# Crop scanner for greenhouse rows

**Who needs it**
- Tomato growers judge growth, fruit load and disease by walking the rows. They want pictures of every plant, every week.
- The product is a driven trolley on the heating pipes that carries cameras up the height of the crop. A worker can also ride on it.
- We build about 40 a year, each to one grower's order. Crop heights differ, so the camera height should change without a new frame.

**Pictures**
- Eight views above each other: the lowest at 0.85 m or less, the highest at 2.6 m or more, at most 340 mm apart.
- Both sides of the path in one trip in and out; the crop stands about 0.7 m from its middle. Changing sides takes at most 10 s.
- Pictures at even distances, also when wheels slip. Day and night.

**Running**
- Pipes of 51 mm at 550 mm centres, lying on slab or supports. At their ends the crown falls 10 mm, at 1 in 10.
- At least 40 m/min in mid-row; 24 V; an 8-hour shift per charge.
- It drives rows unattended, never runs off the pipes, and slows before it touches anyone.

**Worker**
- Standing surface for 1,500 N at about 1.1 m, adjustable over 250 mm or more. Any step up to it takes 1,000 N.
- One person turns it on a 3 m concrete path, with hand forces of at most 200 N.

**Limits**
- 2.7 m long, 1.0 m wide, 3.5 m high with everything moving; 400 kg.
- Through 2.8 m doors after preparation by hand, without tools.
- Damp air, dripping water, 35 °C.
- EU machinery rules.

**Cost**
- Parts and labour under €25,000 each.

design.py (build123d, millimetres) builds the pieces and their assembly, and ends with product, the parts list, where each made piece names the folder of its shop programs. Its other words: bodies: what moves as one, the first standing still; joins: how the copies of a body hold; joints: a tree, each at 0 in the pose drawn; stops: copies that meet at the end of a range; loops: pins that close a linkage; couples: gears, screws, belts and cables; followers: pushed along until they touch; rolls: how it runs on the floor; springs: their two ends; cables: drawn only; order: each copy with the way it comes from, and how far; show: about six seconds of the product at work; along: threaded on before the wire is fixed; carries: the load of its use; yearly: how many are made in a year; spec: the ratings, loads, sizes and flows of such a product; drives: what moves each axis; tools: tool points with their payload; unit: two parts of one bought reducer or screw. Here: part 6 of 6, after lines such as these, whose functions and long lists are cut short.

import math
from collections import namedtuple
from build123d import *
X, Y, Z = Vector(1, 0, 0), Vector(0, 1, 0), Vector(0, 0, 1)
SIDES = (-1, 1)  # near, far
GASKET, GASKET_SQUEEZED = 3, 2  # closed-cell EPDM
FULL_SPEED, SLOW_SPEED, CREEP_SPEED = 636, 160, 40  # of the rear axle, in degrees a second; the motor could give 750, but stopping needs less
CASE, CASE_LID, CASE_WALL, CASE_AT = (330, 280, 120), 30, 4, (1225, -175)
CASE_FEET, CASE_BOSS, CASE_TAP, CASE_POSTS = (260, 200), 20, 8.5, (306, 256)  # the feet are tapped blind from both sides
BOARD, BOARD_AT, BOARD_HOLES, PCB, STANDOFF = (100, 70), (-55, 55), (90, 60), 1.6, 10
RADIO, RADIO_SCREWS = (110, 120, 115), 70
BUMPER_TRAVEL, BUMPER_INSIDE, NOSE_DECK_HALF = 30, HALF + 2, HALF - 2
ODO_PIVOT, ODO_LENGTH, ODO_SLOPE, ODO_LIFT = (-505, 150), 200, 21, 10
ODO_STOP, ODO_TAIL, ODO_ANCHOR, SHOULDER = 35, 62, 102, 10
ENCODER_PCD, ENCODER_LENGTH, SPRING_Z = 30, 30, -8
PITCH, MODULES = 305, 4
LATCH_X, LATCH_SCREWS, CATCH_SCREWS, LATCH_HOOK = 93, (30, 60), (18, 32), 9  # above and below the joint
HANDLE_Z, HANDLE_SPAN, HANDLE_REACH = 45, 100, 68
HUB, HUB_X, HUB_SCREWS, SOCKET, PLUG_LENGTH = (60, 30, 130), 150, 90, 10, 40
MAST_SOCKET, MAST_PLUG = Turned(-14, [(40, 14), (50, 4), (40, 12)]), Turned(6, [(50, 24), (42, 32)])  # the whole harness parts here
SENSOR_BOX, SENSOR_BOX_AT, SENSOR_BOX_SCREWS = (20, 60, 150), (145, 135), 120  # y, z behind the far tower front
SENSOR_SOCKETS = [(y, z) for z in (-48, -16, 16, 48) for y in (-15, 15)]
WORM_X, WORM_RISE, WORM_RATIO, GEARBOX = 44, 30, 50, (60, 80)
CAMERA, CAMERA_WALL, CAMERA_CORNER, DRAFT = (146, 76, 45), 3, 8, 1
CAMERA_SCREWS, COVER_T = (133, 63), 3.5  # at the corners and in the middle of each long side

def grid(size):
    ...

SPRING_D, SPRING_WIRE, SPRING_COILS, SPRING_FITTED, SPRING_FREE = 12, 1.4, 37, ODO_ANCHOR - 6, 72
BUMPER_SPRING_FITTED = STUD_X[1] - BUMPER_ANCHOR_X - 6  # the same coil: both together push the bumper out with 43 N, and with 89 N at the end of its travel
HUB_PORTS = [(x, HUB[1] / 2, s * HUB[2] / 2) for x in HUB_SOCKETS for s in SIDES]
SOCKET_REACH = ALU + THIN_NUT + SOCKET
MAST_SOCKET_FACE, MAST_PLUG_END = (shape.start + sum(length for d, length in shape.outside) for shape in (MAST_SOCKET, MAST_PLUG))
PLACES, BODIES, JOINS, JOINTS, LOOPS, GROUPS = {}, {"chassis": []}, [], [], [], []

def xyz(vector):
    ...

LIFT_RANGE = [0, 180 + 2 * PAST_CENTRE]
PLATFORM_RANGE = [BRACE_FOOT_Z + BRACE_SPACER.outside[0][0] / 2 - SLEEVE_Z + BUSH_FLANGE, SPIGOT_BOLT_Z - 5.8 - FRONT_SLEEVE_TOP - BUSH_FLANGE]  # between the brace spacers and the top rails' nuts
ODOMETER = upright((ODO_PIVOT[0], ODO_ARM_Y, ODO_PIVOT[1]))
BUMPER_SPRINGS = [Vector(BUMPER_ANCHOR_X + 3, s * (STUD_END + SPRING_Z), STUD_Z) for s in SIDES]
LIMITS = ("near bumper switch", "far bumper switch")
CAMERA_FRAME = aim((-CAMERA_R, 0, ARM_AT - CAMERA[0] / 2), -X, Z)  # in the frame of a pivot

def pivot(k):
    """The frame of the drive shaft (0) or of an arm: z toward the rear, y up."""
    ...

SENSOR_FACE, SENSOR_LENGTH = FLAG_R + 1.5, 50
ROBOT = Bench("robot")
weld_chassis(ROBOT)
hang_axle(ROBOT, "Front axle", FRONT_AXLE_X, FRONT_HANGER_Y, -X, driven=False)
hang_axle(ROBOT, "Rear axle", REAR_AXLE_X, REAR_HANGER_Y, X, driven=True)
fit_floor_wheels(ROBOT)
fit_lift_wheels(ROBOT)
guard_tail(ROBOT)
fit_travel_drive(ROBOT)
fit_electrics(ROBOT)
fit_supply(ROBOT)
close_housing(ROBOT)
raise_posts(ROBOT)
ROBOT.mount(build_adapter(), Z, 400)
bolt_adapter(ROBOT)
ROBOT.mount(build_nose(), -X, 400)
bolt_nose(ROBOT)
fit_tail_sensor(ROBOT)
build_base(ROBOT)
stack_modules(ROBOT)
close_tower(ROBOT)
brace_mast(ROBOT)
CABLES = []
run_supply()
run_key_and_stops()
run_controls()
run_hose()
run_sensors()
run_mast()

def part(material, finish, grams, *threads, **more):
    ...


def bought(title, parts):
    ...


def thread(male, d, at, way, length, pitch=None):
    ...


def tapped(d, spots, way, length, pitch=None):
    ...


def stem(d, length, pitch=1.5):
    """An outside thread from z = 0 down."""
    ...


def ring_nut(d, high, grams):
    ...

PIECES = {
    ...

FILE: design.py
    **bought("die-cast enclosure 330 x 280 x 150, IP67, with lid gasket", {
        "Electronics case": part("aluminium", "light grey paint", 2700, *tapped(5, [(x, y, 0) for x, y in grid(CASE_FEET)], Z, CASE_TAP), *tapped(5, [(x, y, CASE_BOSS) for x, y in grid(CASE_FEET)], -Z, CASE_TAP), *tapped(5, [(x, y, CASE[2]) for x, y in grid(CASE_POSTS)], -Z, 14)),
        "Case lid": part("aluminium", "light grey paint", 1350)}),
    **bought("outdoor Wi-Fi radio, 24 V over Ethernet, IP67", {"Radio": part("ASA", "#2c2e3a plastic", 650, *tapped(6, [(0, s * RADIO_SCREWS / 2, 0) for s in SIDES], Z, 14))}),
    **bought("temperature and humidity sensor 24 V in a radiation shield, M20 stem", {"Climate sensor": part("ASA", "#24252b plastic", 130, stem(20, 14))}),
    **bought("inductive sensor M12 x 1, 24 V, PNP, 4 mm on all metals", {"End sensor": part("brass", "nickel", 25, thread(True, 12, (0, 0, 0), Z, SENSOR_LENGTH, 1))}),
    **bought("Ethernet hub, four M12 ports, M12 supply in and out, and a sensor port, 24 V, IP67", {"Hub": part("PA6", "black plastic", 270, *tapped(4, [(0, 0, s * HUB_SCREWS / 2) for s in SIDES], Y, 9), *[thread(True, 12, at, Z * math.copysign(1, at[2]), SOCKET, 1) for at in HUB_PORTS])}),
    **bought("sensor distribution box, eight M12 sockets, two trunk cables, IP67", {
        "Sensor box": part("PA6", "black plastic", 220, *tapped(4, [(0, 0, s * SENSOR_BOX_SCREWS / 2) for s in SIDES], X, 9), *[thread(True, 12, (SENSOR_BOX[0], y, z), X, SOCKET, 1) for y, z in SENSOR_SOCKETS])}),
    **bought("M12 panel socket, X-coded, for rear mounting, with lead", {"Panel socket": part("brass", "nickel", 22, thread(True, 12, (0, 0, 0), Z, SOCKET_REACH, 1))}),
    **bought("M12 cable plug, L-coded, 16 A", {"Power plug": part("TPU", "black plastic", 18, *tapped(12, [(0, 0, 0)], Z, SOCKET - 2, 1))}),
    **bought("M12 cable plug, A-coded, 8 poles, 2 A", {"Sensor plug": part("TPU", "black plastic", 18, *tapped(12, [(0, 0, 0)], Z, SOCKET - 2, 1))}),
    **bought("hybrid panel socket M40 x 1.5, keyed, for power, signals and Ethernet, IP67", {"Mast socket": part("zinc", "nickel", 130, stem(40, 14), thread(True, 40, (0, 0, MAST_SOCKET_FACE), -Z, 12, 1.5))}),
    **bought("hybrid plug M40 x 1.5, keyed, with backshell for 32 mm conduit, IP67", {"Mast plug": part("zinc", "black paint", 190, *tapped(40, [(0, 0, MAST_PLUG.start)], Z, MAST_SOCKET_FACE - MAST_PLUG.start, 1.5))}),
    **bought("gland lock nut M40 x 1.5", {"Mast socket nut": ring_nut(40, 7, 7)}),
    **bought("M12 cable plug, X-coded", {"M12 plug": part("TPU", "black plastic", 18, *tapped(12, [(0, 0, 0)], Z, SOCKET - 2, 1))}),
    **bought("M12 sealing cap", {"M12 cap": part("TPU", "black plastic", 3, *tapped(12, [(0, 0, 0)], Z, SOCKET - 2, 1))}),
    **bought("board camera 12 MP with M12 lens and strobe output, 24 V over Ethernet, 3 W", {"Imager": part("FR4", "black plastic", 30)}),
    **bought("optical window 30 x 2, coated", {"Lens window": part("glass", "clear", 3.5)}),
    **bought("one-piece emergency stop switch M22, latching, 2 NC, front IP66", {"Stop button": part("PA6", "black plastic", 42, stem(22, 22)), "Stop button head": part("PA6", "#d8232a plastic", 14)}),
    **bought("key switch 22 mm, 2 positions, 1 NO, front IP66", {"Key switch": part("PA6", "black plastic", 32, stem(22, 22)), "Switch key": part("zinc", "chrome", 12)}),

    **bought("selector switch 22 mm, forward, off and reverse", {"Selector": part("PA6", "black plastic", 32, stem(22, 22)), "Selector lever": part("PA6", "black plastic", 5)}),
    **bought("potentiometer 22 mm, 5 kohm, IP65", {"Speed dial": part("PA6", "black plastic", 25, stem(22, 22)), "Speed knob": part("PA6", "black plastic", 7)}),
    **bought("foot button 30 mm, 1 NO, IP67", {"Foot button": part("PA6", "#b8b0a4 plastic", 55, stem(30, 22)), "Foot button cap": part("PA6", "#b8b0a4 plastic", 8)}),
    **bought("ring nut M22 x 1.5", {"Ring nut": ring_nut(22, 6, 2)}),
    **bought("ring nut M30 x 1.5", {"Foot button nut": ring_nut(30, 6, 4)}),
    **bought("cable gland M20 x 1.5, cable 6 to 13 mm, IP68", {"Gland M20": part("PA6", "black plastic", 13, stem(20, 11))}),
    **bought("cable gland M12 x 1.5, cable 3 to 6 mm, IP68", {"Gland M12": part("PA6", "black plastic", 4, stem(12, 8))}),
    **bought("gland lock nut M12 x 1.5", {"Gland nut M12": ring_nut(12, 4, 1)}),
    **bought("gland lock nut M20 x 1.5", {"Gland nut M20": ring_nut(20, 6, 2)}),
    **bought("conduit fitting M32 x 1.5 for 32 mm conduit, IP66", {"Conduit fitting": part("PA6", "dark grey plastic", 35, stem(32, 12))}),
    **bought("conduit fitting M25 x 1.5 for 25 mm conduit, IP66", {"Conduit fitting M25": part("PA6", "dark grey plastic", 24, stem(25, 12))}),
    **bought("conduit fitting M20 x 1.5 for 20 mm conduit, IP66", {"Conduit fitting M20": part("PA6", "dark grey plastic", 18, stem(20, 12))}),
    **bought("gland lock nut M25 x 1.5", {"Gland nut M25": ring_nut(25, 6, 3)}),
    **bought("gland lock nut M32 x 1.5", {"Conduit nut": ring_nut(32, 7, 5)}),
    **bought("rubber grommet for a 40 mm hole, 40 x 32", {"Port grommet": part("rubber", "black rubber", 5)}),
    **bought("large washer ISO 7093 M8, 8.4 x 24 x 2", {"Large washer M8": part("stainless steel", "stainless steel", 6)}),
    **bought("large washer ISO 7093 M6, 6.4 x 18 x 1.6", {"Large washer M6": part("stainless steel", "stainless steel", 2.8)}),
    **bought("serrated flange nut DIN 6923 M6, stainless", {"Flange nut": part("stainless steel", "stainless steel", 3.3, *tapped(6, [(0, 0, 0)], Z, 6))}),
    **bought("oval rubber grommet for a 32 x 12 slot", {"Slot grommet": part("rubber", "black rubber", 1.3)}),
    **bought("battery terminal clamp with fuses 80 A and 30 A, covered", {"Post fuse": part("PA6", "red plastic", 140)}),
    **bought("insulating boot for a battery terminal", {"Terminal boot": part("rubber", "black rubber", 8)}),
    **bought("self-adhesive EPDM foam strip 40 x 10", {"Battery pad": part("foam", "black rubber", 18)}),
    **bought("P-clip for 32 mm conduit, M8", {"Hose clip": part("zinc steel", "zinc steel", 35)}),
    **bought("P-clip for 20 mm conduit", {"Conduit clip": part("zinc steel", "zinc steel", 22)}),
    **bought("push-mount tie 7.6 x 300 for a 6.5 mm hole, nylon", {"Cable tie": part("PA6", "#a9b545 plastic", 3)}),
    **bought("closed rubber grommet for a 6.4 mm hole", {"Hole plug": part("rubber", "black rubber", 0.2)}),
    **bought("toggle latch with catch plate, stainless, 900 N", {
        "Latch": part("stainless steel", "blackened steel", 70, *tapped(4, [(0, y, 0) for y in LATCH_SCREWS], Z, 7)),
        "Latch catch": part("stainless steel", "blackened steel", 25, *tapped(4, [(0, -y, 0) for y in CATCH_SCREWS], Z, 4.5))}),
    **bought("bow handle 12 mm, 100 mm centres, M5", {"Handle": part("aluminium", "black anodised aluminium", 60, *tapped(5, [(0, 0, z) for z in (0, HANDLE_SPAN)], X, 12))}),
    **bought("knurled thumb screw DIN 464 M4 x 10", {"Thumb screw": part("stainless steel", "blackened steel", 8, stem(4, 10, 0.7))}),
    **bought("shoulder screw 8 x 10, M6, ISO 7379, stainless A2", {"Shoulder screw": part("stainless steel", "stainless steel", 11, thread(True, 6, (0, 0, -2.6), -Z, 8.4))}),
    **bought("spring anchor M5, 16 long", {"Short spring anchor": part("stainless steel", "stainless steel", 5, stem(5, 4.5, 0.8))}),
    **bought("spring anchor M5, 26 long", {"Long spring anchor": part("stainless steel", "stainless steel", 7, stem(5, 4.5, 0.8))}),
    **bought("hexagon standoff M3 x 10, male and female", {"Standoff": part("brass", "brass", 2, stem(3, 4.5, 0.5), *tapped(3, [(0, 0, STANDOFF)], -Z, 7))}),
    **bought("flanged plain bush 12 x 14 x 9, flange 20, acetal, bore E10 once pressed into H7", {"Shaft bush": part("acetal (POM)", "dark grey plastic", 0.8)}),
    **bought("flanged plain bush 8 x 10 x 5.5, flange 15, acetal, bore E10 once pressed into H7", {"Link bush": part("acetal (POM)", "dark grey plastic", 0.4)}),
    **bought("slotted spring pin ISO 8752 4 x 30, heavy duty", {"Spring pin": part("spring steel", "oiled spring steel", 1.8)}),
    **bought("slotted spring pin ISO 8752 4 x 10, heavy duty", {"Spring pin 4x10": part("spring steel", "oiled spring steel", 0.6)}),
    **bought("R-clip 1.6 mm, for 6 to 8 mm pin, DIN11024, stainless A2", {"R-clip": part("spring steel", "stainless steel", 1.3, flexible=True)}),
    **bought("shaft circlip DIN 471 20 x 1.2, groove 19 x 1.3", {"Circlip 20": part("spring steel", "blackened spring steel", 1.3, flexible=True)}),
    **bought("shaft circlip DIN 471 14 x 1, groove 13.4 x 1.1", {"Circlip 14": part("spring steel", "blackened spring steel", 0.6, flexible=True)}),
    **bought("parallel key DIN 6885 A 8 x 7 x 25", {"Axle key": part("steel C45", "steel", 10)}),
    **bought("parallel key DIN 6885 A 5 x 5 x 25", {"Swing key": part("steel C45", "steel", 5)}),
    **bought("tube end plug for tube 90 x 40", {"Beam plug": part("HDPE", "black plastic", 20)}),
    **bought("tube end plug for tube 70 x 40", {"Outrigger plug": part("HDPE", "black plastic", 16)}),
    **bought("tube end plug for tube 40 x 40", {"Rail plug": part("HDPE", "black plastic", 9)}),
    **bought("tube end plug for tube 30 x 30", {"Bar plug": part("HDPE", "black plastic", 6)}),
}

WHEELS = [["travel", "Roller flange-3", "Roller flange-4"], ["front axle", "Roller flange-1", "Roller flange-2"]]
WHEELS += [[f"{side} front wheel", f"Front tyre-{k + 1}"] for k, side in enumerate(("near", "far"))]

product = {
    "name": "Greenhouse crop scanner on a pipe rail trolley",
    "yearly": 40,
    "pieces": PIECES,
    "bodies": BODIES,
    # Machine screws in tapped holes are set with medium thread locker.
    "joins": JOINS,
    "joints": JOINTS,
    "loops": LOOPS,
    "stops": [
        *[{"joint": "swing", "at": at, "between": ["Dowel 6x14-1", "Stop ring-1"]} for at in (0, 180)],
        *[{"joint": "lift", "at": at, "between": ["Lift lever-1", f"Cap screw M8x12-{k + 1}"]} for k, at in enumerate(LIFT_RANGE)],
        *[{"joint": "bumper", "at": at, "between": ["Bumper stud-1", "Nose deck-1"]} for at in (0, BUMPER_TRAVEL)],
        *[{"joint": "odometer arm", "at": at, "between": ["Odometer arm-1", "Shoulder screw-2"]} for at in (0, ODO_LIFT)],
        {"joint": "platform", "at": PLATFORM_RANGE[0], "between": ["Guide bush-5", "Brace spacer-1"]},
        {"joint": "platform", "at": PLATFORM_RANGE[1], "between": ["Guide bush-2", "Lock nut M6-7"]},
    ],
    "couples": [
        {"follows": "travel motor", "drive": "travel", "between": ["Motor sprocket-1", "Axle sprocket-1"], "belt": "Chain-1"},
        {"follows": "swing motor", "drive": "swing", "ratio": WORM_RATIO, "between": ["Worm-1", "Worm wheel-1"], "unit": True},
    ],
    "followers": [{"joint": switch, "between": [f"Limit switch plunger-{k + 1}", f"Bumper stud-{2 * k + 2}"], "toward": 1} for k, switch in enumerate(LIMITS)],
    "springs": [
        {"copy": "Odometer spring-1", "from": ["odometer arm", xyz((ODOMETER * Pos(3, ODO_TAIL, SPRING_Z)).position)], "to": ["chassis", xyz((ODOMETER * Pos(3 + SPRING_FITTED, ODO_TAIL, SPRING_Z)).position)]},
        *[{"copy": f"Bumper spring-{k + 1}", "from": ["chassis", xyz(at)], "to": ["bumper", xyz(at + X * BUMPER_SPRING_FITTED)]} for k, at in enumerate(BUMPER_SPRINGS)],
    ],
    "rolls": {"along": [-1, 0, 0], "wheels": WHEELS, "driven_by": "travel"},
    "drives": [
        # 14.8 N m at 20 A through a chain of 19 to 10; the peak is that of the controller's 45 A. On the pipes: 410 N, 42 m/min.
        {"joint": "travel", "by": ["Travel gearmotor-1", "Travel gearmotor shaft-1"], "rated": 26, "peak": 60, "speed": FULL_SPEED, "brake": True},
        # The motor gives 1 N m at 1.8 A. The board limits it to 0.9 A, and the worm of 50 to 1 is 40% efficient, so the peak is no higher: 67 N at a camera.
        # Eight level arms and their links ask 4.8 N m. There is no brake; the worm locks itself
        {"joint": "swing", "by": ["Swing motor-1", "Swing motor shaft-1"], "rated": 10, "peak": 10, "speed": 36, "brake": True},
    ],
    "tools": [{"on": f"Lens window-{k}", "at": xyz((pivot(k) * CAMERA_FRAME * Pos(0, 0, CAMERA[2] + GASKET_SQUEEZED + COVER_T)).position), "payload_kg": 0} for k in range(1, 2 * MODULES + 1)],
    # Supply: two 12 V 110 Ah batteries in series give 24 V. On the plus post, 80 A guard the main lead and 30 A the charger's.
    #   The battery connector is the isolator. The chassis carries no current.
    # Control rail, 24 V 5 A, from ahead of the contactor: 5 A fuse, key switch, the controller's key input. From there it feeds the safety relay and wakes the battery guard.
    #   The controller starts on this rail, precharges, and drives the contactor's coil through the safety relay's contacts.
    #   These open for either stop button, either bumper switch, the tail's safety edge, and the charger's inhibit contact (on mains).
    #   When the contactor drops, the brake falls and both motors are dead. With a bumper pressed, a reset lets it back away only.
    #   Key switch and rear stop share one cable of six cores, from the gland of their sealed box to a gland of its own in the front wall.
    # Speed limits: the relay's signal outputs set them in the controller, whether rider or computer drives, and the lowest holds.
    #   Only the rear axle brakes, with a third of the weight, or 23% with a rider over the front posts. The stops are for that rider, on wet pipes (friction 0.1) and concrete (0.25), with 0.1 s of delay.
    #   Slow is the normal state: 0.30 m/s on the flanges, which stops in 107 mm, and 0.18 m/s on the drums, which stops in 85 mm.
    #   Full speed, set to 0.70 m/s on the drums, stops in 1.14 m with the rider over the front posts. It is released only while both pipe sensors see the pipe, so never on the flanges,
    #     and while the odometer, checked against the motor's turns, stands over 3 m from both ends of a row whose length was taught at slow speed.
    #   The front pipe sensor ends forward travel, from slow, with 625 mm of pipe left ahead of the front axle and 360 mm ahead of the measuring wheel.
    #   The tail's pipe sensor sets the row's datum as it finds the pipe; the measuring wheel has then run 1.7 m on it, and these counts are kept.
    #   A radar at each end sets creep from 2 m before an obstacle, which is 1.63 m ahead of the bumper.
    #   Creep is 0.07 m/s on the flanges and 0.04 on the drums, and stops in 12 mm: within the bumper's 30 and the edge's 20.
    # Traction rail, 24 V 45 A: connector, arched conduit, 50 A fuse, contactor, traction controller, on 10 mm2 leads.
    #   The controller drives the travel motor (20 A rated, 45 A peak) and its brake (1 A).
    #   Selector, speed dial and foot buttons reach it through the junction box, the computer by CAN; the console stop goes on from there to the relay.
    # Swing rail, 24 V, from the controller's fused 5 A output: the swing board's bridge drives the swing motor (0.9 A at most).
    #   The motor's cable has six cores: two go to the board's J2, and its encoder's four (5 V, ground, A, B) to J6.
    #   Both end sensors and the odometer's encoder come to J4 by the sensor cable.
    # Computer rail, 24 V 6 A: 15 A fuse, battery guard (off 60 s after the key, or at 22 V), isolated converter; the return is on the controller's minus.
    #   The converter feeds the computer (1 A) and the network switch (0.6 A with the radio), each by a lead of its own.
    #   The swing board's logic and sensors hang on the guard too, so the odometer counts on through a stop. The switch feeds the radio.
    #   The converter feeds the four hubs (1.5 A) by a 1.5 mm2 lead of their own, chained beside the network; each hub feeds two cameras, and each camera strobes its light board.
    #   The lower climate sensor shares the sensor cable and the board's RS-485 pair; the upper one goes to the third hub.
    # The grey hose carries five cables (network, hub supply, swing motor, sensors, safety) and ends in one plug on the tower.
    #   End sensors, odometer, lower climate sensor, front radar, front pipe sensor and both bumper switches plug into the sensor box.
    #   The tail's radar, pipe sensor and safety edge go straight to the relay.
    "cables": CABLES,
    "order": GROUPS + ROBOT.steps,
    "show": [
        {"light": True, "seconds": 0.3},
        {"move": {"travel": 500}, "seconds": 2, "steady": True},
        {"move": {"swing": 180}, "seconds": 2.5},
        {"move": {"travel": 0}, "seconds": 2, "steady": True},
    ],
    "carries": [{"on": ["Deck-1"], "newtons": 1500}, {"on": ["Housing lid-1"], "newtons": 1000}],
    "spec": {"grams": 300000, "volts": 24, "run_hours": 8},
}
